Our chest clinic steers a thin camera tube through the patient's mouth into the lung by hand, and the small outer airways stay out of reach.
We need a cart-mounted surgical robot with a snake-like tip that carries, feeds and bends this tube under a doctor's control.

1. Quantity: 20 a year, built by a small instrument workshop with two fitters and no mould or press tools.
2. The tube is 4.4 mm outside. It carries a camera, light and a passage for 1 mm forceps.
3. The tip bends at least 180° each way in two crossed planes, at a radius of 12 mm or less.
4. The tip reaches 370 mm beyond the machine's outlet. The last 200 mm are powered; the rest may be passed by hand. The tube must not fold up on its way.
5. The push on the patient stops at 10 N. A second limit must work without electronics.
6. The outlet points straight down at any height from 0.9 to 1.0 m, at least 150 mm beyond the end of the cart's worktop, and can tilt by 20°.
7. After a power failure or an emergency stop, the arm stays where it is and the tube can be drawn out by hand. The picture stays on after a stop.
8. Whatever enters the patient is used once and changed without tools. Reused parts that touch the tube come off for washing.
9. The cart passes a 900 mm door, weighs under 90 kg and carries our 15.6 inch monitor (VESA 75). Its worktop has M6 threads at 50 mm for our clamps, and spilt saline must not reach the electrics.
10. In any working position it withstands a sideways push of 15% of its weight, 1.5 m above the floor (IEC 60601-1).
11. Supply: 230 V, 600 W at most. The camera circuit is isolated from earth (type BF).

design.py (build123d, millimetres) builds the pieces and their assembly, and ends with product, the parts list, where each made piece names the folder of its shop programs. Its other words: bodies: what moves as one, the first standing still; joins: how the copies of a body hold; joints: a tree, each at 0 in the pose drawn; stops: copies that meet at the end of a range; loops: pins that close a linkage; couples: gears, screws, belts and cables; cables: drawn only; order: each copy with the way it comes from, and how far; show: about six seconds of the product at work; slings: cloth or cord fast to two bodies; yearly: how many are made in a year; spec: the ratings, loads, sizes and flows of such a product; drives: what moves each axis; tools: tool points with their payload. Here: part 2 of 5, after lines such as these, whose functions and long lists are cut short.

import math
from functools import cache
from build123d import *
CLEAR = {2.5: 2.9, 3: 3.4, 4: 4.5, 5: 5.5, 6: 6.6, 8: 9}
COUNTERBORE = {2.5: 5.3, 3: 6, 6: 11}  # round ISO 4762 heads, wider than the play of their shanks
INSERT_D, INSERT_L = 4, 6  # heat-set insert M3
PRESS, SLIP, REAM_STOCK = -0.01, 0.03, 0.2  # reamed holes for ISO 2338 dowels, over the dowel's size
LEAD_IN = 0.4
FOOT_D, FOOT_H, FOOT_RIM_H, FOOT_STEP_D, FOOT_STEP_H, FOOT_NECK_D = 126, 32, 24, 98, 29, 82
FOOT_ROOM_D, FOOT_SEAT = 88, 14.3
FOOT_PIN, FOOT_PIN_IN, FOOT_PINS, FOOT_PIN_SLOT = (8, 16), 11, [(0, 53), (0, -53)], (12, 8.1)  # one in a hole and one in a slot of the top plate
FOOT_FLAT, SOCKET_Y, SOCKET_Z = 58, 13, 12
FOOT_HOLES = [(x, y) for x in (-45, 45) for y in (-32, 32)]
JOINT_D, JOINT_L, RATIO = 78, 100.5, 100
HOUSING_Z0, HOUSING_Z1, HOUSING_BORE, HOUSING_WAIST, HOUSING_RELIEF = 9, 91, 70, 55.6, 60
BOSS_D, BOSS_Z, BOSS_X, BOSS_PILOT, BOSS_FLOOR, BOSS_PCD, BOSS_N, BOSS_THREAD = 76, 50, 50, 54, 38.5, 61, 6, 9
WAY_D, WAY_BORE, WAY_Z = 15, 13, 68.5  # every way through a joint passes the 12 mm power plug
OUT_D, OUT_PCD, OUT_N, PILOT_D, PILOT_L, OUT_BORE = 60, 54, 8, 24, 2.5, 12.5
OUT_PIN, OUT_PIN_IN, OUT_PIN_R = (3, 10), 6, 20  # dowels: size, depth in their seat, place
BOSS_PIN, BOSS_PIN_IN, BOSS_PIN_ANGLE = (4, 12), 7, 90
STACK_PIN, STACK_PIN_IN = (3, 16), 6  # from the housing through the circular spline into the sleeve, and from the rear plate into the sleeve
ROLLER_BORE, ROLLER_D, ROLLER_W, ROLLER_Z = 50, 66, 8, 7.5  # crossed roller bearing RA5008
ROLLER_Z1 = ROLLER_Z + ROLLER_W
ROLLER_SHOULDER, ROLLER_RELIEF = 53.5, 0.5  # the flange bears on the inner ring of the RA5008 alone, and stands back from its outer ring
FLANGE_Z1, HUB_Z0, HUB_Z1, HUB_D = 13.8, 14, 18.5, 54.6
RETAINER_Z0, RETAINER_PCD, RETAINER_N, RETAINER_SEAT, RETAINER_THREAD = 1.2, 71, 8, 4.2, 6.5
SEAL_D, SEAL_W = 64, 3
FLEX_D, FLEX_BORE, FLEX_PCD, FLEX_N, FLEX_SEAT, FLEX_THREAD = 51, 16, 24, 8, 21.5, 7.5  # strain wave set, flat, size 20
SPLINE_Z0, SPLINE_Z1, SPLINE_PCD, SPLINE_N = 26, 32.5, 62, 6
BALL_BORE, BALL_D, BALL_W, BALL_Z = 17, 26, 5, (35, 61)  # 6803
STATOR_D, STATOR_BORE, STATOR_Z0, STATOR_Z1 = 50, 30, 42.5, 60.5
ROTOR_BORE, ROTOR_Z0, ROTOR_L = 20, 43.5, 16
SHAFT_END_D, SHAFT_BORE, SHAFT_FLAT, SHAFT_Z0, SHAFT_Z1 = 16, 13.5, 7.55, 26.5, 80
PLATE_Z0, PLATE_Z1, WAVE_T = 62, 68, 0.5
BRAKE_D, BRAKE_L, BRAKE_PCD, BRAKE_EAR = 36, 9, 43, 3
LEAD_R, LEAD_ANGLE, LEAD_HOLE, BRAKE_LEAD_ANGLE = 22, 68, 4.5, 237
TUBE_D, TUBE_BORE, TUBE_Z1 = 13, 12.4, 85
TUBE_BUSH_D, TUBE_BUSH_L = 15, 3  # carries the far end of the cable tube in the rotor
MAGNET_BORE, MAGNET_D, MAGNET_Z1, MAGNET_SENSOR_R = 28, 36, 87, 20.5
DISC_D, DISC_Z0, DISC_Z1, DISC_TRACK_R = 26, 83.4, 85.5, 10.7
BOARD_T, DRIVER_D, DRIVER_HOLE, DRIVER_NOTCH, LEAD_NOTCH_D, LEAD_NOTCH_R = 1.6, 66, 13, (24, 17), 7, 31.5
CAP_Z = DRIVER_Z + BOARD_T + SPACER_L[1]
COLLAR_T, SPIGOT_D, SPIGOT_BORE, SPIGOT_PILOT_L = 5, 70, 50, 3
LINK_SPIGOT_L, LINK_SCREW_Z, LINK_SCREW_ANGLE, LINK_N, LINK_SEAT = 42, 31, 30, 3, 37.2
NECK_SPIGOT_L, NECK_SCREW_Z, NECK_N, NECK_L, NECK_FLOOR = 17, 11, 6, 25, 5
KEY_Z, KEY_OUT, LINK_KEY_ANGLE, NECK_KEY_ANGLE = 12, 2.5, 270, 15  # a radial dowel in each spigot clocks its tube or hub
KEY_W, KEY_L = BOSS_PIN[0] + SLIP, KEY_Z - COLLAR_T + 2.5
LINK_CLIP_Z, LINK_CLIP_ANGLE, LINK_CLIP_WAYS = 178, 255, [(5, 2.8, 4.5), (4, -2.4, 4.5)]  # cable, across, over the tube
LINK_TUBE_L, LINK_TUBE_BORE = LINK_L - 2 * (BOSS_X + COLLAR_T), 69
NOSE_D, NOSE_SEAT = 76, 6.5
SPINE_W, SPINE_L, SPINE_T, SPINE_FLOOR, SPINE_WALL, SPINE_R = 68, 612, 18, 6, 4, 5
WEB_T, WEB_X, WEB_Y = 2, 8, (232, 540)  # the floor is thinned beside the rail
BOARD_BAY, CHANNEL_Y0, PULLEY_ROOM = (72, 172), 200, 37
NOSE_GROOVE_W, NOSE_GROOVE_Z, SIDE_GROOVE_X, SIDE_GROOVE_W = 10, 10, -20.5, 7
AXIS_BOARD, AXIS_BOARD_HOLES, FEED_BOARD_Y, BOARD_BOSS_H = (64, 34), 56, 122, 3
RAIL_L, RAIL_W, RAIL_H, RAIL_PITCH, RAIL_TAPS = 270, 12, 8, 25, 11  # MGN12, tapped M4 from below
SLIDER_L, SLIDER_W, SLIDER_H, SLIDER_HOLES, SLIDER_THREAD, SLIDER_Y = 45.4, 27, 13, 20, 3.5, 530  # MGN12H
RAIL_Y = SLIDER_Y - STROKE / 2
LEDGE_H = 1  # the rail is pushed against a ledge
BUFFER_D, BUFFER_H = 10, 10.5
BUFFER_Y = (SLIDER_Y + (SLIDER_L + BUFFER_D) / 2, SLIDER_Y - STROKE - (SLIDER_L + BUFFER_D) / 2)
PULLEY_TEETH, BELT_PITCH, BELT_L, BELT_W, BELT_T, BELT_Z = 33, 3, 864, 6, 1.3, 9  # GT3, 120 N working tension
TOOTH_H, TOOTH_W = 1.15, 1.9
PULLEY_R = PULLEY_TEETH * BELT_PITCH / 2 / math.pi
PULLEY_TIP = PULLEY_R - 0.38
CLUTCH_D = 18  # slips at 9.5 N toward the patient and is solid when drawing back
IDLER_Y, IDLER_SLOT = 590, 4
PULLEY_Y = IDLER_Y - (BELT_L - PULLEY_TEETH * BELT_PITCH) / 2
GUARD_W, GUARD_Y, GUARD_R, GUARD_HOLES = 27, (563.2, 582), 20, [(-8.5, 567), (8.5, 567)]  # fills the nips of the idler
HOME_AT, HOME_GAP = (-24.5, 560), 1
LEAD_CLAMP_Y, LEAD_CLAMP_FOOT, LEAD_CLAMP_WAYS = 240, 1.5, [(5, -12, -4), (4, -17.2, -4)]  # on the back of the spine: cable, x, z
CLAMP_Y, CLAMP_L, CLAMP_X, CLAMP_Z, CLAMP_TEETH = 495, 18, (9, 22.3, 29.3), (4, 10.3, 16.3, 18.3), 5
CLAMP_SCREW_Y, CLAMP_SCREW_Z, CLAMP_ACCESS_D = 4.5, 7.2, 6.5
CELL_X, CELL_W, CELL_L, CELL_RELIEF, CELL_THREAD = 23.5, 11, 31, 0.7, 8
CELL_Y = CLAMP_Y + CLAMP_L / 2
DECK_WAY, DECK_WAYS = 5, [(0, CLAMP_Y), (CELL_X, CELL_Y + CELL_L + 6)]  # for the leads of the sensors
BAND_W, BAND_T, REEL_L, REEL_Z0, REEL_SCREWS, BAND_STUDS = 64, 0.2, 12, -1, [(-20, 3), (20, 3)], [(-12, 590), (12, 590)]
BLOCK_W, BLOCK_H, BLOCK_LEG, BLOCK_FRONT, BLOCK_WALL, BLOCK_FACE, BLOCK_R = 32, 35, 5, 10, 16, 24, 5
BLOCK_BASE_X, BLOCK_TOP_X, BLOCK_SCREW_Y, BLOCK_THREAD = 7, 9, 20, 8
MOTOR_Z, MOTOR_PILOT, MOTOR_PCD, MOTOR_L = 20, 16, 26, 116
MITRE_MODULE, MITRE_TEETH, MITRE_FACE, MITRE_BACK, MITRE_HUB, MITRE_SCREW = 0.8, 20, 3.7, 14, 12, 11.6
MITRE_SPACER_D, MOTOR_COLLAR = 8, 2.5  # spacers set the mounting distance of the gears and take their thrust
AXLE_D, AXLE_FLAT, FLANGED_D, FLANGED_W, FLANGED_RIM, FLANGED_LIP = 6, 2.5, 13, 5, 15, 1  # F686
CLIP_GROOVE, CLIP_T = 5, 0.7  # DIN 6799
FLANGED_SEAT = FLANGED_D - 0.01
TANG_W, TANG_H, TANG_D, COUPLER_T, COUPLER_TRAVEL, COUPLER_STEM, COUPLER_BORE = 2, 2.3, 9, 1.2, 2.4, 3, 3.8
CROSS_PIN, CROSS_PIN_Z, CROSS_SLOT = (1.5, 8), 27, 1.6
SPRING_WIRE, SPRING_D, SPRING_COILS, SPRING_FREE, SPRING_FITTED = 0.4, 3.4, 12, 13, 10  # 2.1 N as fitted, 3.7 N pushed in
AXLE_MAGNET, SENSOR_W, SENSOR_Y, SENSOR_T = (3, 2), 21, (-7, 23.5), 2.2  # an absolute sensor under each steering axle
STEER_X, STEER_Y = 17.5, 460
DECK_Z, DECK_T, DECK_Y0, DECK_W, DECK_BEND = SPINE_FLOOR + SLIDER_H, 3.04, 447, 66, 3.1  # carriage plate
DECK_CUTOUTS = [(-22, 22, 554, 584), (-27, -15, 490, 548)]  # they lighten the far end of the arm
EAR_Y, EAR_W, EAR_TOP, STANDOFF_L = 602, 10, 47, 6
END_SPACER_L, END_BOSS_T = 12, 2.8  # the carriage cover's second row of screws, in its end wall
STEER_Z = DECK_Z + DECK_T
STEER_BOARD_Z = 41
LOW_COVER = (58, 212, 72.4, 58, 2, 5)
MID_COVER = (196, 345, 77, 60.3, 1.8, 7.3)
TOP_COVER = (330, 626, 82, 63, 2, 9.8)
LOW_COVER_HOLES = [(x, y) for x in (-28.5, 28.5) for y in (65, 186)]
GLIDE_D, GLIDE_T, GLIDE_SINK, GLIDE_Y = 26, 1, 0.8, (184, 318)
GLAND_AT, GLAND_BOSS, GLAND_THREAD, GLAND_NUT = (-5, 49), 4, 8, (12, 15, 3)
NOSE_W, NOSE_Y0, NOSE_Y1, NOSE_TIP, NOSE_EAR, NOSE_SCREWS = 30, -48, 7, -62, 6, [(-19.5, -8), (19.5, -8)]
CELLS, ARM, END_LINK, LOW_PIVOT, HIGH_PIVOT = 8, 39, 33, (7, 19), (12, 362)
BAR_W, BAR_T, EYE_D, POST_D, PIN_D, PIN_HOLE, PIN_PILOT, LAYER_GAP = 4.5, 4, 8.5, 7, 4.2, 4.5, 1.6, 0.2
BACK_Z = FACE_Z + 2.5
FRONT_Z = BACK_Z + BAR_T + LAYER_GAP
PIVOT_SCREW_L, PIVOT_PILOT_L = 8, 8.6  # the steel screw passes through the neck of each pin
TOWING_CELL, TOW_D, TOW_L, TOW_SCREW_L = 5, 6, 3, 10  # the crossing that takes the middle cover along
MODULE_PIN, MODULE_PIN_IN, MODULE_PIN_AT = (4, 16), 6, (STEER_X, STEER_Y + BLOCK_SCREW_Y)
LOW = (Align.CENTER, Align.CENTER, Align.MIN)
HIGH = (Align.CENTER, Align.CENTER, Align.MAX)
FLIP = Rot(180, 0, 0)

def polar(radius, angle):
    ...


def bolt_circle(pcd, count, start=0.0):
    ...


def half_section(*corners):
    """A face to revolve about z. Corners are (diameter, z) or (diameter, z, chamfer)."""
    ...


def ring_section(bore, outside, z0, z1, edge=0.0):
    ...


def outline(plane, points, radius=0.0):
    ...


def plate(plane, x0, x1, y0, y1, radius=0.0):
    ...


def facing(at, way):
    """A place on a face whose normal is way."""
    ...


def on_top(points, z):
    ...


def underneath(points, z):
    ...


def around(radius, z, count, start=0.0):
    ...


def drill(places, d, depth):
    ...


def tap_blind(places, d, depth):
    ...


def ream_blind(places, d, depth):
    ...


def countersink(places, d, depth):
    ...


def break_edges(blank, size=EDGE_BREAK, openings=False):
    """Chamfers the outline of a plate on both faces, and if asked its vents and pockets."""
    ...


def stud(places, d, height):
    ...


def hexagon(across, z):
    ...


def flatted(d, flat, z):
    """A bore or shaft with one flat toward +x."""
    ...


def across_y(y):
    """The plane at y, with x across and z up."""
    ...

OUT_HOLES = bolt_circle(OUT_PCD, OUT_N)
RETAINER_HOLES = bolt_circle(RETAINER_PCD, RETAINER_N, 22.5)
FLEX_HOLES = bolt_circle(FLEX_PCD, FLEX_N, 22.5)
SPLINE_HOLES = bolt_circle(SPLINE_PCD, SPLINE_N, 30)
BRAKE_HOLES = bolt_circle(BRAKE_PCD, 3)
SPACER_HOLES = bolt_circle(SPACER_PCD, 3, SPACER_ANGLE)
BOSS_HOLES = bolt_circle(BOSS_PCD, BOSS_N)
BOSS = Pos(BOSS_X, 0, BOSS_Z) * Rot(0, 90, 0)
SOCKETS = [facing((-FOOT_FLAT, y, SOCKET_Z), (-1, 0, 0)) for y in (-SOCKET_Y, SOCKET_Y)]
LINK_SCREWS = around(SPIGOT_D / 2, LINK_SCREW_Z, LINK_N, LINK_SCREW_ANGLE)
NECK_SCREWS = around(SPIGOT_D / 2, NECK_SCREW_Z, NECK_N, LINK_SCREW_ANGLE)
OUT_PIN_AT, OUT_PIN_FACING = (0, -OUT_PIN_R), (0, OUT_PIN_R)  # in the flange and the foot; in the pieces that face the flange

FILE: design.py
STACK_PIN_AT = (SPLINE_PCD / 2, 0)
BOSS_PIN_AT = polar(BOSS_PCD / 2, BOSS_PIN_ANGLE)
SPIGOT_PIN_HOLES = underneath(bolt_circle(BOSS_PCD, 2, BOSS_PIN_ANGLE), 0)
LINK_KEY, NECK_KEY = [around(SPIGOT_D / 2, KEY_Z, 1, angle)[0] for angle in (LINK_KEY_ANGLE, NECK_KEY_ANGLE)]


def make_foot():
    with BuildPart() as foot:
        revolve(half_section((FOOT_ROOM_D, 0, LEAD_IN), (FOOT_D, 0, 0.5), (FOOT_D, FOOT_RIM_H, 1.5), (FOOT_STEP_D, FOOT_RIM_H), (FOOT_STEP_D, FOOT_STEP_H, 1),
                             (FOOT_NECK_D, FOOT_STEP_H), (FOOT_NECK_D, FOOT_H, 1), (PILOT_D, FOOT_H, LEAD_IN), (PILOT_D, FOOT_RIM_H, LEAD_IN), (FOOT_ROOM_D, FOOT_RIM_H)), Axis.Z)
        extrude(plate(Plane.XY, -FOOT_D, -FOOT_FLAT, -FOOT_D / 2, FOOT_D / 2), FOOT_H, mode=Mode.SUBTRACT)
        drill(on_top(OUT_HOLES, FOOT_H), CLEAR[3], FOOT_H)
        drill(on_top(FOOT_HOLES, FOOT_RIM_H), CLEAR[6], FOOT_RIM_H)
        drill(on_top(FOOT_HOLES, FOOT_RIM_H), COUNTERBORE[6], FOOT_RIM_H - FOOT_SEAT)
        drill(SOCKETS, 12, 22)
        drill(on_top([OUT_PIN_AT], FOOT_H), OUT_PIN[0] + SLIP, FOOT_H)
        ream_blind(underneath(FOOT_PINS, 0), FOOT_PIN[0] + PRESS, FOOT_PIN_IN)
    return foot.part


@cache
def make_socket():
    with BuildPart() as socket:
        extrude(hexagon(17, 0), 3)
        stud([Pos(0, 0, -10)], 12, 22)
    return socket.part


@cache
def make_plug():
    with BuildPart() as plug:
        revolve(half_section((0, 12), (12, 12), (12, 4), (15, 4, 0.5), (15, 16, 0.5), (13, 16), (13, 28), (9, 38), (0, 38)), Axis.Z)
    return plug.part


@cache
def housing_skin(stock=0.0):
    """The T of the joint housing, with stock on its three ends."""
    with BuildPart() as skin:
        stud([Pos(0, 0, HOUSING_Z0 - stock)], JOINT_D, HOUSING_Z1 - HOUSING_Z0 + 2 * stock)
        stud([facing((0, 0, BOSS_Z), (1, 0, 0))], BOSS_D, BOSS_X + stock)
        fillet(skin.edges().filter_by(lambda edge: edge.geom_type not in (GeomType.LINE, GeomType.CIRCLE)), 2)
    return skin.part


@cache
def make_housing():
    with BuildPart() as housing:
        add(housing_skin())
        revolve(half_section((0, HOUSING_Z0), (ROLLER_D + 2 * LEAD_IN, HOUSING_Z0), (ROLLER_D, HOUSING_Z0 + LEAD_IN), (ROLLER_D, ROLLER_Z1), (HOUSING_RELIEF, ROLLER_Z1),
                             (HOUSING_RELIEF, ROLLER_Z1 + 0.8), (HOUSING_WAIST, ROLLER_Z1 + 0.8), (HOUSING_WAIST, SPLINE_Z0), (HOUSING_BORE, SPLINE_Z0),
                             (HOUSING_BORE, HOUSING_Z1 - LEAD_IN), (HOUSING_BORE + 2 * LEAD_IN, HOUSING_Z1), (0, HOUSING_Z1)), Axis.Z, mode=Mode.SUBTRACT)
        drill([BOSS], BOSS_PILOT, BOSS_X - BOSS_FLOOR)
        drill([facing((BOSS_X, 0, WAY_Z), (1, 0, 0))], WAY_D, BOSS_X / 2)
        tap_blind([BOSS * Pos(x, y) for x, y in BOSS_HOLES], 4, BOSS_THREAD)
        tap_blind(underneath(RETAINER_HOLES, HOUSING_Z0), 2.5, RETAINER_THREAD)
        drill(underneath(SPLINE_HOLES, ROLLER_Z1), 3, SPLINE_Z0 - ROLLER_Z1)
        drill(underneath([STACK_PIN_AT], ROLLER_Z1), STACK_PIN[0] + PRESS, SPLINE_Z0 - ROLLER_Z1)
        ream_blind([BOSS * Pos(*BOSS_PIN_AT)], BOSS_PIN[0] + PRESS, BOSS_PIN_IN)
    return housing.part


@cache
def make_output_flange():
    with BuildPart() as flange:
        revolve(half_section((OUT_BORE, -PILOT_L, 0.8), (PILOT_D - 0.03, -PILOT_L, LEAD_IN), (PILOT_D - 0.03, 0), (OUT_D, 0, LEAD_IN), (OUT_D, ROLLER_Z - ROLLER_RELIEF, 1),
                             (ROLLER_SHOULDER, ROLLER_Z - ROLLER_RELIEF), (ROLLER_SHOULDER, ROLLER_Z), (ROLLER_BORE, ROLLER_Z), (ROLLER_BORE, FLANGE_Z1, LEAD_IN), (OUT_BORE, FLANGE_Z1)), Axis.Z)
        drill(underneath(OUT_HOLES, 0), 3, ROLLER_Z)
        tap_blind(on_top(FLEX_HOLES, FLANGE_Z1), 4, FLEX_THREAD)
        ream_blind(underneath([OUT_PIN_AT], 0), OUT_PIN[0] + PRESS, OUT_PIN_IN)
    return flange.part


@cache
def make_retainer():
    with BuildPart() as retainer:
        revolve(half_section((SEAL_D, RETAINER_Z0, 0.3), (JOINT_D, RETAINER_Z0, 0.2), (JOINT_D, HOUSING_Z0 - 0.2, 0.3), (ROLLER_D + 0.1, HOUSING_Z0 - 0.2, 0.3),
                             (ROLLER_D + 0.1, ROLLER_Z), (OUT_D + 0.8, ROLLER_Z), (OUT_D + 0.8, RETAINER_Z0 + SEAL_W), (SEAL_D, RETAINER_Z0 + SEAL_W)), Axis.Z)
        drill(underneath(RETAINER_HOLES, RETAINER_Z0), CLEAR[2.5], HOUSING_Z0)
        drill(underneath(RETAINER_HOLES, RETAINER_Z0), COUNTERBORE[2.5], RETAINER_SEAT - RETAINER_Z0)
    return retainer.part


@cache
def make_lip_seal():
    with BuildPart() as seal:
        revolve(half_section((SEAL_D + 0.2, 0), (SEAL_D + 0.2, SEAL_W), (SEAL_D - 1.4, SEAL_W), (SEAL_D - 1.4, 1), (OUT_D + 1, 1), (OUT_D + 0.8, 2.4), (OUT_D - 0.2, 2.2), (OUT_D + 0.4, 0)), Axis.Z)
    return seal.part


@cache
def make_clamp_hub():
    with BuildPart() as hub:
        revolve(half_section((TUBE_D + 0.1, HUB_Z0, 0.3), (ROLLER_BORE - 0.04, HUB_Z0, 0.3), (ROLLER_BORE - 0.04, ROLLER_Z1), (HUB_D, ROLLER_Z1, 0.3), (HUB_D, HUB_Z1, 0.3),
                             (FLEX_BORE - 0.03, HUB_Z1), (FLEX_BORE - 0.03, FLEX_SEAT - 0.5, 0.3), (TUBE_D + 0.1, FLEX_SEAT - 0.5, 0.3)), Axis.Z)
        drill(on_top(FLEX_HOLES, HUB_Z1), CLEAR[4], HUB_Z1)
    return hub.part


@cache
def make_cable_tube():
    with BuildPart() as tube:
        revolve(ring_section(TUBE_BORE, TUBE_D, FLANGE_Z1, TUBE_Z1), Axis.Z)
    return tube.part


@cache
def make_flexspline():
    with BuildPart() as cup:
        revolve(half_section((FLEX_BORE, HUB_Z1), (32, HUB_Z1), (32, HUB_Z1 + 1), (FLEX_D, HUB_Z1 + 1, 0.3), (FLEX_D, SPLINE_Z1), (FLEX_D - 1, SPLINE_Z1),
                             (FLEX_D - 1, HUB_Z1 + 1.5), (32, HUB_Z1 + 1.5), (32, FLEX_SEAT), (FLEX_BORE, FLEX_SEAT)), Axis.Z)
        drill(on_top(FLEX_HOLES, FLEX_SEAT), CLEAR[4], FLEX_SEAT)
    return cup.part


@cache
def make_circular_spline():
    with BuildPart() as spline:
        revolve(ring_section(FLEX_D + 0.2, HOUSING_BORE - 0.03, SPLINE_Z0, SPLINE_Z1, 0.5), Axis.Z)
        drill(on_top(SPLINE_HOLES, SPLINE_Z1), CLEAR[3], SPLINE_Z1)
        drill(on_top([STACK_PIN_AT], SPLINE_Z1), STACK_PIN[0] + SLIP, SPLINE_Z1)
    return spline.part


@cache
def make_wave_generator():
    with BuildPart() as generator:
        revolve(half_section((0, SHAFT_Z0), (FLEX_D - 1.1, SHAFT_Z0, 0.3), (FLEX_D - 1.1, SPLINE_Z1), (46, SPLINE_Z1), (46, SPLINE_Z1 - 1), (40, SPLINE_Z1 - 1), (40, SPLINE_Z1), (0, SPLINE_Z1)), Axis.Z)
        extrude(flatted(SHAFT_END_D, SHAFT_FLAT + 0.03, 0), SPLINE_Z1, mode=Mode.SUBTRACT)
    return generator.part


@cache
def make_motor_sleeve():
    with BuildPart() as sleeve:
        revolve(half_section((BALL_D - 3, SPLINE_Z1 + 1), (FLEX_D + 2, SPLINE_Z1 + 1), (FLEX_D + 2, SPLINE_Z1), (HOUSING_BORE - 0.04, SPLINE_Z1, 0.6), (HOUSING_BORE - 0.04, PLATE_Z0, LEAD_IN),
                             (STATOR_D, PLATE_Z0, LEAD_IN), (STATOR_D, STATOR_Z0), (STATOR_D - 4, STATOR_Z0), (STATOR_D - 4, BALL_Z[0] + BALL_W),
                             (BALL_D, BALL_Z[0] + BALL_W, LEAD_IN), (BALL_D, BALL_Z[0]), (BALL_D - 3, BALL_Z[0])), Axis.Z)
        drill(on_top(SPLINE_HOLES, PLATE_Z0), CLEAR[3], PLATE_Z0)
        drill(on_top([STACK_PIN_AT], PLATE_Z0), STACK_PIN[0] + SLIP, PLATE_Z0)
    return sleeve.part


@cache
def make_rear_plate():
    with BuildPart() as rear:
        seat = BALL_Z[1] + BALL_W + WAVE_T
        revolve(half_section((BALL_D, BALL_Z[1] - 0.3, LEAD_IN), (STATOR_D - 0.03, BALL_Z[1] - 0.3, 0.3), (STATOR_D - 0.03, PLATE_Z0), (HOUSING_BORE - 0.6, PLATE_Z0, LEAD_IN),
                             (HOUSING_BORE - 0.6, PLATE_Z1, LEAD_IN), (BALL_D - 4, PLATE_Z1), (BALL_D - 4, seat), (BALL_D, seat)), Axis.Z)
        drill(on_top(SPLINE_HOLES, PLATE_Z1), CLEAR[3], PLATE_Z1)
        drill(on_top(SPACER_HOLES, PLATE_Z1), 3, PLATE_Z1)
        drill(on_top(BRAKE_HOLES, PLATE_Z1), 2.5, PLATE_Z1)
        drill(on_top([polar(LEAD_R, LEAD_ANGLE)], PLATE_Z1), LEAD_HOLE, PLATE_Z1)
        drill(on_top([STACK_PIN_AT], PLATE_Z1), STACK_PIN[0] + PRESS, PLATE_Z1)
    return rear.part


@cache
def make_rotor_shaft():
    with BuildPart() as shaft:
        end, seat, front = SHAFT_END_D - 0.03, BALL_BORE + 0.01, BALL_Z[0] + BALL_W
        revolve(half_section((SHAFT_BORE, SHAFT_Z0), (end, SHAFT_Z0, 0.3), (end, SPLINE_Z1), (seat, SPLINE_Z1, 0.3), (seat, front), (19.5, front), (19.5, front + 1),
                             (ROTOR_BORE + 3, front + 1, 0.3), (ROTOR_BORE + 3, ROTOR_Z0), (ROTOR_BORE - 0.04, ROTOR_Z0), (ROTOR_BORE - 0.04, BALL_Z[1], LEAD_IN),
                             (seat, BALL_Z[1]), (seat, PLATE_Z1, 0.3), (end, PLATE_Z1), (end, SHAFT_Z1, 0.3), (SHAFT_BORE, SHAFT_Z1)), Axis.Z)
        for z0, z1 in ((SHAFT_Z0, SPLINE_Z1), (PLATE_Z1, SHAFT_Z1)):
            extrude(plate(Plane.XY.offset(z0), SHAFT_FLAT, BALL_BORE, -BALL_BORE, BALL_BORE), z1 - z0, mode=Mode.SUBTRACT)
    return shaft.part


@cache
def make_stator():
    with BuildPart() as stator:
        revolve(ring_section(STATOR_BORE, STATOR_D - 0.05, STATOR_Z0, STATOR_Z1 - 2), Axis.Z)
        revolve(ring_section(STATOR_BORE + 2, STATOR_D - 2, STATOR_Z1 - 2.5, STATOR_Z1, 0.5), Axis.Z)
    return stator.part


@cache
def make_brake():
    with BuildPart() as brake:
        stud([Pos(0, 0, 0)], BRAKE_D, BRAKE_L)
        with BuildSketch(), PolarLocations(BRAKE_PCD / 2 - 3, 3):
            SlotCenterToCenter(6, 6)
        extrude(amount=BRAKE_EAR)
        drill(on_top(BRAKE_HOLES, BRAKE_EAR), CLEAR[2.5], BRAKE_EAR)
        drill([Pos(0, 0, BRAKE_L)], 21, BRAKE_L)
        drill([Pos(0, 0, 3.1)], BRAKE_D - 4, 1.7)
    return brake.part


@cache
def make_brake_disc():
    with BuildPart() as disc:
        stud([Pos(0, 0, 0.5)], 20, BRAKE_L - 1)
        stud([Pos(0, 0, 1.5)], BRAKE_D - 5, 1.5)
        extrude(flatted(SHAFT_END_D, SHAFT_FLAT + 0.03, 0), BRAKE_L, mode=Mode.SUBTRACT)
    return disc.part


@cache
def make_motor_encoder():
    with BuildPart() as ring:
        z0, web = PLATE_Z1 + BRAKE_L + 0.5, SHAFT_Z1 + TUBE_BUSH_L
        revolve(half_section((0, z0), (MAGNET_D, z0), (MAGNET_D, MAGNET_Z1), (MAGNET_BORE, MAGNET_Z1), (MAGNET_BORE, web), (TUBE_BUSH_D, web), (TUBE_BUSH_D, SHAFT_Z1), (0, SHAFT_Z1)), Axis.Z)
        extrude(flatted(SHAFT_END_D, SHAFT_FLAT + 0.03, 0), SHAFT_Z1, mode=Mode.SUBTRACT)
    return ring.part


@cache
def make_output_encoder():
    with BuildPart() as disc:
        seat, hub = TUBE_D + 0.1, TUBE_D + 3
        revolve(half_section((seat, DISC_Z0), (hub, DISC_Z0), (hub, DISC_Z1 - 0.8), (DISC_D, DISC_Z1 - 0.8), (DISC_D, DISC_Z1), (TUBE_BORE, DISC_Z1, 0.2), (TUBE_BORE, TUBE_Z1), (seat, TUBE_Z1)), Axis.Z)
    return disc.part


@cache
def make_driver_board():
    with BuildPart() as board:
        with BuildSketch():
            Circle(DRIVER_D / 2)
            Circle(DRIVER_HOLE / 2, mode=Mode.SUBTRACT)
            with Locations((DRIVER_NOTCH[0], 0)):
                RectangleRounded(20, DRIVER_NOTCH[1], 2, align=(Align.MIN, Align.CENTER), mode=Mode.SUBTRACT)
            with Locations(*[polar(LEAD_NOTCH_R, angle) for angle in (LEAD_ANGLE, BRAKE_LEAD_ANGLE)]):
                Circle(LEAD_NOTCH_D / 2, mode=Mode.SUBTRACT)
        extrude(amount=BOARD_T)
        drill(on_top(SPACER_HOLES, BOARD_T), 3.2, BOARD_T)
    return board.part


@cache
def make_joint_cap():
    with BuildPart() as cap:
        room, lip, rim = HOUSING_BORE - 3.2, HOUSING_BORE - 0.2, HOUSING_Z1 + 0.3
        revolve(half_section((0, CAP_Z), (room, CAP_Z), (room, rim - 2.5), (lip, rim - 2.5, LEAD_IN), (lip, rim), (JOINT_D, rim, 0.3), (JOINT_D, JOINT_L), (0, JOINT_L)), Axis.Z)
        fillet(cap.edges().sort_by(Axis.Z)[-1], 4)
        countersink(on_top(SPACER_HOLES, JOINT_L), 3, JOINT_L - CAP_Z)
    return cap.part


def spigot(length, screws, d, key):
    """The ring that is screwed onto a housing's boss, and takes a tube or hub by radial screws."""
    with BuildPart() as ring:
        pilot, seat = BOSS_PILOT - 0.04, SPIGOT_D - 0.05
        revolve(half_section((SPIGOT_BORE, -SPIGOT_PILOT_L, 0.5), (pilot, -SPIGOT_PILOT_L, LEAD_IN), (pilot, 0), (BOSS_D, 0, 0.3), (BOSS_D, COLLAR_T, 0.3),
                             (seat, COLLAR_T), (seat, length, 0.6), (SPIGOT_BORE, length, 0.5)), Axis.Z)
        drill(on_top(BOSS_HOLES, length), CLEAR[4], length)
        drill(screws, d, (SPIGOT_D - SPIGOT_BORE) / 2 + 1)
        drill([key], BOSS_PIN[0] + PRESS, (SPIGOT_D - SPIGOT_BORE) / 2 + 1)
        ream_blind(SPIGOT_PIN_HOLES, BOSS_PIN[0] + SLIP, BOSS_PIN[1] - BOSS_PIN_IN + 1)
    return ring.part


@cache
def make_link_spigot():
    return spigot(LINK_SPIGOT_L, LINK_SCREWS, 8, LINK_KEY)


def make_neck_spigot():
    return spigot(NECK_SPIGOT_L, NECK_SCREWS, 5, NECK_KEY)


NECK_HUB_HOLES = around(BOSS_D / 2, NECK_L + COLLAR_T - NECK_SCREW_Z, NECK_N, LINK_SCREW_ANGLE)


def make_neck_hub():
    with BuildPart() as hub:
        revolve(half_section((PILOT_D, 0, LEAD_IN), (BOSS_D, 0, 0.5), (BOSS_D, NECK_L, 0.3), (SPIGOT_D, NECK_L, 0.6), (SPIGOT_D, NECK_FLOOR), (PILOT_D, NECK_FLOOR, LEAD_IN)), Axis.Z)
        drill(on_top(OUT_HOLES, NECK_FLOOR), CLEAR[3], NECK_FLOOR)
        drill(NECK_HUB_HOLES, CLEAR[5], 5)
        drill(on_top([OUT_PIN_FACING], NECK_FLOOR), OUT_PIN[0] + SLIP, NECK_FLOOR)
        with Locations(*around(BOSS_D / 2, NECK_L, 1, -NECK_KEY_ANGLE)):
            Box(2 * KEY_L, KEY_W, 5, align=HIGH, mode=Mode.SUBTRACT)
    return hub.part


LINK_TUBE_HOLES = [place for z in (LINK_SCREW_Z - COLLAR_T, LINK_TUBE_L - LINK_SCREW_Z + COLLAR_T) for place in around(BOSS_D / 2, z, LINK_N, LINK_SCREW_ANGLE)]


def make_link_tube():
    with BuildPart() as tube:
        seat = LINK_SPIGOT_L - COLLAR_T + 5
        revolve(half_section((SPIGOT_D, 0, 0.6), (BOSS_D, 0, 0.5), (BOSS_D, LINK_TUBE_L, 0.5), (SPIGOT_D, LINK_TUBE_L, 0.6), (SPIGOT_D, LINK_TUBE_L - seat),
                             (LINK_TUBE_BORE, LINK_TUBE_L - seat - 1), (LINK_TUBE_BORE, seat + 1), (SPIGOT_D, seat)), Axis.Z)
        drill(LINK_TUBE_HOLES, CLEAR[8], 5)
        drill(LINK_TUBE_HOLES, 16, BOSS_D / 2 - LINK_SEAT)
        with BuildSketch(*[Plane(around(BOSS_D / 2, z, 1, LINK_KEY_ANGLE)[0]) for z in (0, LINK_TUBE_L)]):
            RectangleRounded(2 * KEY_L, KEY_W, 1.6)
        extrude(amount=-5, mode=Mode.SUBTRACT)
    return tube.part


def make_link_clip():
    """It stands on the link tube, whose axis runs along x."""
    with BuildPart() as clip:
        extrude(plate(Plane.YZ, -7, 7, -2, 8.5, 2), 5, both=True)
        drill([facing((6, 0, -BOSS_D / 2), (1, 0, 0))], BOSS_D, 12)
        for d, y, z in LINK_CLIP_WAYS:
            drill([facing((6, y, z), (1, 0, 0))], d, 12)
    return clip.part


# ================================================================ drive unit
RAIL_THREADS = underneath([(0, RAIL_PITCH * (k - RAIL_TAPS // 2)) for k in range(RAIL_TAPS)], 0)
RAIL_HOLES = [(0, RAIL_Y + place.position.Y) for place in RAIL_THREADS[::2]]
RAIL_N = len(RAIL_HOLES)
BUFFER_HOLES = [(0, y) for y in BUFFER_Y]
FLOOR_THREADS = [*BUFFER_HOLES, HOME_AT, (0, LEAD_CLAMP_Y)]
FEED_BOARD_HOLES = [(0, FEED_BOARD_Y + side * AXIS_BOARD_HOLES / 2) for side in (-1, 1)]
FEED_BLOCK_HOLES = [(side * BLOCK_BASE_X, PULLEY_Y - BLOCK_SCREW_Y) for side in (-1, 1)]
SLIDER_SCREWS = [(x * SLIDER_HOLES / 2, SLIDER_Y + y * SLIDER_HOLES / 2) for x in (-1, 1) for y in (-1, 1)]
STEER_BLOCK_HOLES = [(x + side * BLOCK_BASE_X, STEER_Y + BLOCK_SCREW_Y) for x in (-STEER_X, STEER_X) for side in (-1, 1)]
COVER_SCREWS = [(x + side * BLOCK_TOP_X, STEER_Y + BLOCK_SCREW_Y) for x in (-STEER_X, STEER_X) for side in (-1, 1)]
STEER_AXES = [(-STEER_X, STEER_Y), (STEER_X, STEER_Y)]
CLAMP_SCREWS = [facing((CLAMP_X[1], CLAMP_Y + side * CLAMP_SCREW_Y, CLAMP_SCREW_Z), (1, 0, 0)) for side in (-1, 1)]
CLAMP_ACCESS = [place * Pos(0, 0, SPINE_W / 2 - CLAMP_X[1]) for place in CLAMP_SCREWS]
CELL_LIVE_HOLES = [facing((CELL_X + x, CELL_Y, DECK_Z - CELL_W / 2), (0, -1, 0)) for x in (-3, 3)]
CELL_FIXED_HOLES = [(CELL_X, CELL_Y + CELL_L - y) for y in (4, 11)]
REEL_HOLES = [facing((x, SPINE_L, z), (0, 1, 0)) for x, z in REEL_SCREWS]
LEDGE = (RAIL_W / 2, WEB_X, RAIL_Y - RAIL_L / 2, WEB_Y[1] - SPINE_R)


def make_spine():
    half, room = SPINE_W / 2, SPINE_W / 2 - SPINE_WALL
    with BuildPart() as spine:
        with BuildSketch() as plan:
            Circle(NOSE_D / 2)
            add(outline(Plane.XY, [polar(NOSE_D / 2, 6), (half, NOSE_D / 2), (half, SPINE_L), (-half, SPINE_L), (-half, NOSE_D / 2), polar(NOSE_D / 2, 174)]))
            fillet(plan.vertices().group_by(Axis.Y)[-1], SPINE_R)
        extrude(amount=SPINE_T)
        with BuildSketch(Plane.XY.offset(SPINE_FLOOR)) as bays:
            add(plate(Plane.XY, -room, room, *BOARD_BAY, SPINE_R))
            add(plate(Plane.XY, -room, room, CHANNEL_Y0, SPINE_L - SPINE_WALL + 0.5, SPINE_R))
            with Locations((0, PULLEY_Y)):
                Circle(PULLEY_ROOM / 2)
        extrude(amount=SPINE_T, mode=Mode.SUBTRACT)
        break_edges(spine, openings=True)
        extrude(plate(Plane.XY.offset(NOSE_GROOVE_Z), -NOSE_GROOVE_W / 2, NOSE_GROOVE_W / 2, 0, BOARD_BAY[0] + 5), SPINE_T, mode=Mode.SUBTRACT)
        extrude(plate(Plane.XY.offset(NOSE_GROOVE_Z), SIDE_GROOVE_X - SIDE_GROOVE_W / 2, SIDE_GROOVE_X + SIDE_GROOVE_W / 2, BOARD_BAY[1] - 5, CHANNEL_Y0 + 5), SPINE_T, mode=Mode.SUBTRACT)
        for x0, x1 in ((-room, -WEB_X), (WEB_X, room)):
            extrude(plate(Plane.XY.offset(WEB_T), x0, x1, *WEB_Y, SPINE_R), SPINE_FLOOR, mode=Mode.SUBTRACT)
        stud(on_top(FEED_BOARD_HOLES, SPINE_FLOOR), 6, BOARD_BOSS_H)
        extrude(plate(Plane.XY.offset(SPINE_FLOOR), *LEDGE), LEDGE_H)
        with BuildSketch(), Locations((0, IDLER_Y)):
            SlotCenterToCenter(IDLER_SLOT, CLEAR[5], rotation=90)
        extrude(amount=SPINE_FLOOR, mode=Mode.SUBTRACT)
        drill([Pos(0, 0, SPINE_T)], PILOT_D, SPINE_T)
        drill(on_top(OUT_HOLES, SPINE_T), COUNTERBORE[3], SPINE_T - NOSE_SEAT)
        drill(on_top(OUT_HOLES + GUARD_HOLES + FEED_BLOCK_HOLES + LOW_COVER_HOLES, SPINE_T), CLEAR[3], SPINE_T)
        drill(on_top(RAIL_HOLES, SPINE_T), CLEAR[4], SPINE_T)
        drill(on_top(FLOOR_THREADS + FEED_BOARD_HOLES, SPINE_T), 3, SPINE_T)
        tap_blind(on_top(NOSE_SCREWS, SPINE_T) + REEL_HOLES, 3, 9)
        drill(on_top([OUT_PIN_FACING], SPINE_T), OUT_PIN[0] + SLIP, SPINE_T)
        drill(CLAMP_ACCESS, CLAMP_ACCESS_D, SPINE_WALL + 1)
    return spine.part


def make_rail():
    with BuildPart() as rail:
        w = RAIL_W / 2
        side = [(w, 0), (w, 4.5), (w - 1, 5.5), (w, 6.5), (w, RAIL_H)]
        extrude(outline(Plane.XZ, side + [(-x, z) for x, z in side[::-1]]), RAIL_L / 2, both=True)
        drill(RAIL_THREADS, 4, RAIL_H)
    return rail.part


def make_slider():
    with BuildPart() as slider:
        extrude(plate(Plane.XZ, -SLIDER_W / 2, SLIDER_W / 2, 3, SLIDER_H, 0.5), SLIDER_L / 2, both=True)
        w = RAIL_W / 2 + 0.03
        side = [(w, 0), (w, 4.55), (w - 0.97, 5.5), (w, 6.45), (w, RAIL_H + 0.05)]
        extrude(outline(Plane.XZ, side + [(-x, z) for x, z in side[::-1]]), SLIDER_L, both=True, mode=Mode.SUBTRACT)
        drill(on_top([(x, y - SLIDER_Y) for x, y in SLIDER_SCREWS], SLIDER_H), 3, SLIDER_THREAD)
    return slider.part


@cache
def make_buffer():
    with BuildPart() as buffer:
        revolve(half_section((0, -5), (3, -5), (3, 0), (BUFFER_D, 0), (BUFFER_D, BUFFER_H, 0.8), (0, BUFFER_H)), Axis.Z)
    return buffer.part


def make_home_switch():
    with BuildPart() as switch:
        extrude(plate(Plane.XY, -4, 4, -15, 8, 0.8), 7.4)
        extrude(plate(Plane.XY, -4, 4, 3.5, 8, 0.8), SLIDER_H - HOME_GAP)
        drill([Pos(0, 0, 7.4)], 3.2, 7.4)
    return switch.part


def toothed_wheel(bore):
    with BuildPart() as wheel:
        revolve(half_section((bore, -1.5), (34, -1.5), (34, -0.5), (2 * PULLEY_TIP, -0.5), (2 * PULLEY_TIP, BELT_W + 0.5), (34, BELT_W + 0.5), (34, BELT_W + 1.5), (bore, BELT_W + 1.5)), Axis.Z)
        with Locations((0, 0, -0.5)), PolarLocations(PULLEY_TIP, PULLEY_TEETH):
            Box(2 * TOOTH_H, TOOTH_W, BELT_W + 1, align=LOW, mode=Mode.SUBTRACT)
    return wheel.part


PULLEY_SCREW = facing((CLUTCH_D / 2, 0, BELT_W / 2), (1, 0, 0))


def make_pulley():
    with BuildPart() as pulley:
        add(toothed_wheel(CLUTCH_D + 0.05))
        drill([PULLEY_SCREW * Pos(0, 0, PULLEY_R)], CLEAR[3], PULLEY_R + 1)
    return pulley.part


def make_clutch_hub():
    top = BELT_W + 1.5
    with BuildPart() as hub:
        revolve(ring_section(AXLE_D, CLUTCH_D, -1.5, top), Axis.Z)
        revolve(ring_section(AXLE_D, 8, top, SPINE_T - FLANGED_LIP - BELT_Z), Axis.Z)
        drill([PULLEY_SCREW], 3, CLUTCH_D / 2)
    return hub.part


def make_idler():
    with BuildPart() as idler:
        add(toothed_wheel(11.05))
        revolve(ring_section(11, 14.05, 1.95, 4.05), Axis.Z, mode=Mode.SUBTRACT)
    return idler.part


def make_idler_axle():
    with BuildPart() as axle:
        z0 = SPINE_FLOOR - BELT_Z
        revolve(half_section((5, z0), (11, z0), (11, 2), (14, 2), (14, 4), (11, 4), (11, BELT_W + 1.5), (5, BELT_W + 1.5)), Axis.Z)
    return axle.part


def make_nip_guard():
    with BuildPart() as guard:
        extrude(plate(Plane.XY, -GUARD_W / 2, GUARD_W / 2, *GUARD_Y, 1.5), BELT_Z + BELT_W + 1.5 - SPINE_FLOOR)
        drill(underneath([(0, IDLER_Y)], 0), 2 * GUARD_R, SPINE_T)
        drill(underneath(GUARD_HOLES, 0), 2.3, SPINE_T)
    return guard.part


def make_lead_clamp():
    with BuildPart() as clamp:
        extrude(plate(Plane.XY, -12, 4.5, -4.5, 4.5, 2), -LEAD_CLAMP_FOOT)
        extrude(plate(Plane.XZ, -20.7, -8, -8, 0, 2), 4.5, both=True)
        drill([Pos(0, 0, 0)], 3.2, LEAD_CLAMP_FOOT)
        for d, x, z in LEAD_CLAMP_WAYS:
            drill([facing((x, 4.5, z), (0, 1, 0))], d, 9)
    return clamp.part

def make_belt():
    with BuildPart() as belt:
        with BuildSketch(), Locations((0, (PULLEY_Y + IDLER_Y) / 2)):
            SlotCenterToCenter(IDLER_Y - PULLEY_Y, 2 * (PULLEY_TIP + BELT_T), rotation=90)
            SlotCenterToCenter(IDLER_Y - PULLEY_Y, 2 * PULLEY_TIP, rotation=90, mode=Mode.SUBTRACT)
        extrude(amount=BELT_W)
    return belt.part


def make_belt_clamp():
    (inner, seat, outer), (bottom, step, hinge, top) = CLAMP_X, CLAMP_Z
    y0, slit = CLAMP_Y - CLAMP_L / 2, (PULLEY_TIP + 0.05, PULLEY_TIP + BELT_T - 0.05)
    with BuildPart() as clamp:
        extrude(outline(across_y(y0), [(inner, bottom), (seat, bottom), (seat, step), (outer, step), (outer, top), (inner, top)], 0.3), CLAMP_L, dir=(0, 1, 0))
        extrude(plate(Plane.XY, *slit, y0, CELL_Y), hinge, mode=Mode.SUBTRACT)
        # The belt's teeth lie in pockets of the inner jaw
        with Locations((PULLEY_TIP, CLAMP_Y)), GridLocations(0, BELT_PITCH, 1, CLAMP_TEETH):
            Box(2 * TOOTH_H, TOOTH_W, hinge, align=LOW, mode=Mode.SUBTRACT)
        drill(CLAMP_SCREWS, 2.3, seat - inner)
        drill(CLAMP_SCREWS, 3.2, seat - PULLEY_TIP)
        drill([place * Pos(0, 0, CLAMP_L) for place in CELL_LIVE_HOLES], CLEAR[3], CLAMP_L)
    return clamp.part


def make_load_cell():
    """It measures along y; only its fixed half touches the carriage plate."""
    x0, x1, z0 = CELL_X - CELL_W / 2, CELL_X + CELL_W / 2, DECK_Z - CELL_W
    with BuildPart() as cell:
        extrude(plate(Plane.XY.offset(z0), x0, x1, CELL_Y, CELL_Y + CELL_L), CELL_W - CELL_RELIEF)
        extrude(plate(Plane.XY.offset(z0), x0, x1, CELL_Y + CELL_L / 2, CELL_Y + CELL_L), CELL_W)
        drill([facing((x1, CELL_Y + CELL_THREAD + 4.5, DECK_Z - CELL_W / 2), (1, 0, 0))], 6, CELL_W)
        drill(CELL_LIVE_HOLES + on_top(CELL_FIXED_HOLES, DECK_Z), 3, CELL_THREAD)
    return cell.part


def make_band_reel():
    with BuildPart() as reel:
        extrude(plate(Plane.YZ, SPINE_L, SPINE_L + REEL_L, REEL_Z0, SPINE_T + BAND_T, 1), SPINE_W / 2, both=True)
        drill([place * Pos(0, 0, REEL_L) for place in REEL_HOLES], CLEAR[3], REEL_L)
    return reel.part


def make_band_strip():
    y = BAND_STUDS[0][1]
    with BuildPart() as strip:
        extrude(plate(Plane.XY.offset(DECK_Z), -BAND_W / 2, BAND_W / 2, y - 4, y + 4, 1), -3 * BAND_T)
        stud(on_top(BAND_STUDS, DECK_Z), 3, 6.5)
    return strip.part


BLOCK_MOTOR_FACE = facing((0, BLOCK_FACE, MOTOR_Z), (0, 1, 0))
BLOCK_MOTOR_HOLES = [facing((side * MOTOR_PCD / 2, BLOCK_FACE, MOTOR_Z), (0, 1, 0)) for side in (-1, 1)]
BLOCK_BASE_HOLES = underneath([(side * BLOCK_BASE_X, BLOCK_SCREW_Y) for side in (-1, 1)], 0)
BLOCK_TOP_HOLES = on_top([(side * BLOCK_TOP_X, BLOCK_SCREW_Y) for side in (-1, 1)], BLOCK_H)
BLOCK_PIN_HOLE = Pos(0, BLOCK_SCREW_Y, BLOCK_H)


@cache
def make_gear_block():
    with BuildPart() as block:
        extrude(plate(Plane.YZ, -BLOCK_FRONT, BLOCK_FACE, 0, BLOCK_H), BLOCK_W / 2, both=True)
        extrude(plate(Plane.YZ, -BLOCK_H, BLOCK_WALL, BLOCK_LEG, BLOCK_H - BLOCK_LEG, BLOCK_R), BLOCK_W, both=True, mode=Mode.SUBTRACT)
        drill([Pos(0, 0, BLOCK_H)], FLANGED_SEAT, BLOCK_H)
        drill([BLOCK_MOTOR_FACE], MOTOR_PILOT, BLOCK_FACE - BLOCK_WALL + 1)
        drill(BLOCK_MOTOR_HOLES, CLEAR[3], BLOCK_FACE - BLOCK_WALL + 1)
        tap_blind(BLOCK_BASE_HOLES + BLOCK_TOP_HOLES, 3, BLOCK_THREAD)
        drill([BLOCK_PIN_HOLE], MODULE_PIN[0] + PRESS, BLOCK_H - MOTOR_Z)
    return block.part


@cache
def make_gear_motor(braked):
    """Face at z = 0, shaft toward +z: gearhead 32, motor 30, encoder, and on the feed a brake."""
    with BuildPart() as motor:
        tail = [(26, -104), (26, -MOTOR_L, 1)] if not braked else [(30, -84), (24, -84), (24, -96), (28, -96), (28, -MOTOR_L, 1)]
        body = [(32, 0, 0.5), (32, -36, 0.5), (30, -36)] + ([] if braked else [(30, -104, 1)])
        revolve(half_section((MITRE_SPACER_D + 0.05, 2), (MOTOR_PILOT - 0.03, 2, 0.3), (MOTOR_PILOT - 0.03, 0), *body, *tail, (0, -MOTOR_L),
                             (0, -8.05), (10.05, -8.05), (10.05, -3.95), (MITRE_SPACER_D + 0.05, -3.95)), Axis.Z)
        drill(on_top(bolt_circle(MOTOR_PCD, 4), 0), 3, 6)
    return motor.part


@cache
def make_motor_shaft():
    with BuildPart() as shaft:
        end = BLOCK_FACE - 6.5
        revolve(half_section((0, -8), (10, -8), (10, -4), (MITRE_SPACER_D, -4), (MITRE_SPACER_D, MOTOR_COLLAR), (AXLE_D, MOTOR_COLLAR), (AXLE_D, end, 0.3), (0, end)), Axis.Z)
        extrude(plate(Plane.XY.offset(6), AXLE_FLAT, AXLE_D, -AXLE_D, AXLE_D), end, mode=Mode.SUBTRACT)
    return shaft.part


@cache
def make_mitre_gear():
    """The apex of the pitch cone is the origin, the hub points to -z, and a tooth and the set screw point to +x."""
    radius, slant = MITRE_MODULE * MITRE_TEETH / 2, math.sqrt(0.5)
    toe = 1 - MITRE_FACE * slant / radius
    root = 1.25 * MITRE_MODULE * slant
    flank = [(-1.6, 1.0), (-1.25, 0.98), (-0.6, 0.87), (0, 0.71), (0.5, 0.51), (1, 0.26)]  # height over the pitch cone and half thickness, in modules
    heel = [Vector(radius + h * MITRE_MODULE * slant, side * w * MITRE_MODULE, -radius + h * MITRE_MODULE * slant) for side in (1, -1) for h, w in flank[::side]]
    tooth = Solid.make_loft([Wire.make_polygon([point * share for point in heel]) for share in (1, toe)], ruled=True)
    with BuildPart() as gear:
        revolve(half_section((AXLE_D, -MITRE_BACK), (MITRE_HUB, -MITRE_BACK, 0.3), (MITRE_HUB, -radius - 2 * root), (2 * (radius - 2 * root + 0.1), -radius - 2 * root),
                             (2 * (radius - root + 0.05), -radius - root - 0.05), (2 * toe * (radius - root), -toe * (radius + root) + 0.05), (AXLE_D, -toe * (radius + root) + 0.05)), Axis.Z)
        with PolarLocations(0, MITRE_TEETH):
            add(tooth)
        drill([facing((MITRE_HUB / 2, 0, -MITRE_SCREW), (1, 0, 0))], 3, MITRE_HUB / 2)
    return gear.part


@cache
def make_flanged_ring():
    with BuildPart() as ring:
        revolve(half_section((8.3, FLANGED_LIP), (FLANGED_RIM, FLANGED_LIP), (FLANGED_RIM, 0), (FLANGED_D, 0), (FLANGED_D, FLANGED_LIP - FLANGED_W, 0.2), (8.3, FLANGED_LIP - FLANGED_W)), Axis.Z)
    return ring.part


AXLE_HEAD_Z = BLOCK_H + FLANGED_LIP
GEAR_FLAT = (MOTOR_Z - MITRE_SCREW - 2, MOTOR_Z - MITRE_SCREW + 2)
PULLEY_FLAT = (BELT_Z - SPINE_T + 1, BELT_Z - SPINE_T + BELT_W - 1)
AXLE_TOP, CLIP_Z = AXLE_HEAD_Z + 1.2, -FLANGED_LIP - CLIP_T - 0.2
AXLE_END, STEM_END = CLIP_Z - 1, CROSS_PIN_Z - 1.5
SPRING_Z = STEM_END - SPRING_FITTED
TANG_Z = AXLE_TOP + COUPLER_TRAVEL + COUPLER_T
CROSS_SLOT_Z = CROSS_PIN_Z - COUPLER_TRAVEL / 2
CROSS_HOLE = facing((COUPLER_STEM / 2, 0, CROSS_PIN_Z), (1, 0, 0))


@cache
def make_steering_axle():
    with BuildPart() as axle:
        d = AXLE_D - 0.01
        revolve(half_section((0, AXLE_END), (d, AXLE_END, 0.3), (d, CLIP_Z), (CLIP_GROOVE, CLIP_Z), (CLIP_GROOVE, CLIP_Z + 0.8), (d, CLIP_Z + 0.8), (d, AXLE_HEAD_Z),
                             (8, AXLE_HEAD_Z), (8, AXLE_TOP, 0.3), (0, AXLE_TOP)), Axis.Z)
        drill([Pos(0, 0, AXLE_TOP)], COUPLER_BORE, AXLE_TOP - SPRING_Z)
        drill(underneath([(0, 0)], AXLE_END), AXLE_MAGNET[0] + 0.1, AXLE_MAGNET[1])
        extrude(plate(Plane.XY.offset(GEAR_FLAT[0]), AXLE_FLAT, AXLE_D, -AXLE_D, AXLE_D), GEAR_FLAT[1] - GEAR_FLAT[0], mode=Mode.SUBTRACT)
        with BuildSketch(Plane.YZ), Locations((0, CROSS_SLOT_Z)):
            SlotOverall(COUPLER_TRAVEL + CROSS_PIN[0], CROSS_SLOT, rotation=90)
        extrude(amount=AXLE_D, both=True, mode=Mode.SUBTRACT)
    return axle.part


@cache
def make_coupler():
    with BuildPart() as coupler:
        head, top = TANG_Z - COUPLER_T, TANG_Z + TANG_H
        revolve(half_section((0, STEM_END), (COUPLER_STEM, STEM_END, 0.1), (COUPLER_STEM, head), (TANG_D, head), (TANG_D, top, 0.3), (0, top)), Axis.Z)
        waste = [(TANG_W / 2 - LEAD_IN, top), (TANG_W / 2, top - LEAD_IN), (TANG_W / 2, TANG_Z), (TANG_D, TANG_Z), (TANG_D, top)]
        for side in (-1, 1):
            extrude(outline(Plane.XZ, [(side * x, z) for x, z in waste]), TANG_D, both=True, mode=Mode.SUBTRACT)
        drill([CROSS_HOLE], CROSS_PIN[0], COUPLER_STEM)
    return coupler.part


@cache
def make_coupler_spring():
    with BuildPart() as spring:
        revolve(ring_section(SPRING_D - 2 * SPRING_WIRE, SPRING_D, 0, SPRING_FITTED), Axis.Z)
    return spring.part


@cache
def make_angle_sensor():
    """It lies under the carriage plate, on the screws of its gear block."""
    with BuildPart() as sensor:
        extrude(plate(Plane.XY, -SENSOR_W / 2, SENSOR_W / 2, *SENSOR_Y, 2), -SENSOR_T)
        drill([Pos(0, 0, 0)], 10, 0.6)
        drill([place * FLIP for place in BLOCK_BASE_HOLES], 3.2, SENSOR_T)
    return sensor.part


def make_feed_axle():
    with BuildPart() as axle:
        d, z0 = AXLE_D - 0.01, BELT_Z - SPINE_T - 1.5
        revolve(half_section((0, z0), (d, z0, 0.3), (d, AXLE_HEAD_Z), (8, AXLE_HEAD_Z), (8, AXLE_TOP, 0.3), (0, AXLE_TOP)), Axis.Z)
        for z0, z1 in (GEAR_FLAT, PULLEY_FLAT):
            extrude(plate(Plane.XY.offset(z0), AXLE_FLAT, AXLE_D, -AXLE_D, AXLE_D), z1 - z0, mode=Mode.SUBTRACT)
    return axle.part


@cache
def make_axis_board():
    with BuildPart() as board:
        extrude(plate(Plane.XY, -AXIS_BOARD[0] / 2, AXIS_BOARD[0] / 2, -AXIS_BOARD[1] / 2, AXIS_BOARD[1] / 2, 2), BOARD_T)
        drill(on_top([(-AXIS_BOARD_HOLES / 2, 0), (AXIS_BOARD_HOLES / 2, 0)], BOARD_T), 3.2, BOARD_T)
    return board.part


STANDOFF_HOLE, DECK_WINDOW = 4.2, FLANGED_RIM + SLIP  # the windows locate the gear blocks by the rims of their bearings
DECK_END = EAR_Y - DECK_BEND - 4


def make_carriage_plate():
    half = DECK_W / 2
    with BuildPart() as deck:
        extrude(plate(Plane.XY.offset(DECK_Z), -half, half, DECK_Y0, DECK_END), DECK_T)
        with BuildSketch(Plane.YZ.offset(half - EAR_W)) as ear:
            add(outline(Plane.XY, [(DECK_END - 1, DECK_Z), (EAR_Y + DECK_T, DECK_Z), (EAR_Y + DECK_T, EAR_TOP), (EAR_Y, EAR_TOP), (EAR_Y, STEER_Z), (DECK_END - 1, STEER_Z)]))
            fillet(ear.vertices().sort_by_distance((EAR_Y, STEER_Z, 0))[0], DECK_BEND)
            fillet(ear.vertices().sort_by_distance((EAR_Y + DECK_T, DECK_Z, 0))[0], DECK_BEND + DECK_T)
        ear = extrude(amount=EAR_W)
        mirror(ear, Plane.YZ)
        for cutout in DECK_CUTOUTS:
            extrude(plate(Plane.XY.offset(DECK_Z), *cutout, 4), DECK_T, mode=Mode.SUBTRACT)
        drill(on_top(STEER_AXES, STEER_Z), DECK_WINDOW, DECK_T)
        drill(on_top(SLIDER_SCREWS + STEER_BLOCK_HOLES + CELL_FIXED_HOLES + BAND_STUDS, STEER_Z), CLEAR[3], DECK_T)
        drill(on_top(DECK_WAYS, STEER_Z), DECK_WAY, DECK_T)
        drill([facing((side * AXIS_BOARD_HOLES / 2, EAR_Y, STEER_BOARD_Z), (0, -1, 0)) for side in (-1, 1)], STANDOFF_HOLE, DECK_T)
    return deck.part


def cover_section(y, width, face, radius, z0):
    with BuildSketch(across_y(y)) as sketch:
        with Locations((0, z0)):
            Rectangle(width, face - z0, align=(Align.CENTER, Align.MIN))
        fillet(sketch.vertices().group_by(Axis.Y)[-1], radius)
    return sketch.sketch


def make_low_cover():
    y0, y1, width, face, wall, radius = LOW_COVER
    with BuildPart() as cover:
        extrude(cover_section(y0, width, face, radius, 4), y1 - y0, dir=(0, 1, 0))
        extrude(cover_section(y0 + wall, width - 2 * wall, face - wall, radius - wall, 0), y1 - y0, dir=(0, 1, 0), mode=Mode.SUBTRACT)
        extrude(plate(Plane.XY, wall - width / 2, width / 2 - wall, 0, y1), SPINE_T + 0.2, mode=Mode.SUBTRACT)
        for x, y in LOW_COVER_HOLES:
            extrude(plate(Plane.XY.offset(SPINE_T), x - 4 - 3 * (x < 0), x + 4 + 3 * (x > 0), y - 4, y + 4, 1), 12)
        drill(underneath(LOW_COVER_HOLES, SPINE_T), INSERT_D, 9)
        drill([Pos(0, GLIDE_Y[0], face)], GLIDE_D + 0.3, GLIDE_SINK)
    return cover.part


def make_middle_cover():
    y0, y1, width, face, wall, radius = MID_COVER
    with BuildPart() as cover:
        extrude(cover_section(y0, width, face, radius, -2.3), y1 - y0, dir=(0, 1, 0))
        extrude(cover_section(y0, width - 2 * wall, face - wall, radius - wall, 3.6), y1 - y0, dir=(0, 1, 0), mode=Mode.SUBTRACT)
        # Its lips hook round the edges of the spine
        extrude(plate(across_y(y0), -SPINE_W / 2 - 0.3, SPINE_W / 2 + 0.3, -0.3, 5), y1 - y0, dir=(0, 1, 0), mode=Mode.SUBTRACT)
        extrude(plate(across_y(y0), 2.5 - SPINE_W / 2, SPINE_W / 2 - 2.5, -5, 5), y1 - y0, dir=(0, 1, 0), mode=Mode.SUBTRACT)
        drill([Pos(0, GLIDE_Y[1], face)], GLIDE_D + 0.3, GLIDE_SINK)
        # The cup in which a sleeve under the lattice tows it
        with BuildSketch(Plane.XY.offset(face)), Locations(CROSSINGS[TOWING_CELL]):
            SlotCenterToCenter(1, TOW_D + 3.8)
            SlotCenterToCenter(1, TOW_D + 0.4, mode=Mode.SUBTRACT)
        extrude(amount=BACK_Z - 0.4 - face)
    return cover.part


@cache
def make_glide():
    with BuildPart() as glide:
        Cylinder(GLIDE_D / 2, GLIDE_T, align=LOW)
    return glide.part


def lattice_posts(pivots, z, hole=PIN_PILOT, depth=PIVOT_PILOT_L):
    """Two shouldered pins for the end links; the first carries a back link, the second a front link."""
    for (x, y), seat in zip(pivots, (BACK_Z, FRONT_Z)):
        stud([Pos(x, y, z)], POST_D, seat - LAYER_GAP - z)
        stud([Pos(x, y, z)], PIN_D, seat + BAR_T + LAYER_GAP - z)
        drill([Pos(x, y, seat + BAR_T + LAYER_GAP)], hole, depth)


GLAND_PLACE = facing((GLAND_AT[0], TOP_COVER[1], GLAND_AT[1]), (0, 1, 0))
END_SPACER_Y = EAR_Y + STANDOFF_L + BOARD_T + END_SPACER_L
END_SCREWS = [facing((side * AXIS_BOARD_HOLES / 2, END_SPACER_Y + END_BOSS_T, STEER_BOARD_Z), (0, 1, 0)) for side in (-1, 1)]
HIGH_PIVOTS = [(-HIGH_PIVOT[0], HIGH_PIVOT[1]), HIGH_PIVOT]
PIVOT_INSERTS = [Pos(x, y, seat - 0.5) for (x, y), seat in zip(HIGH_PIVOTS, (BACK_Z, FRONT_Z))]
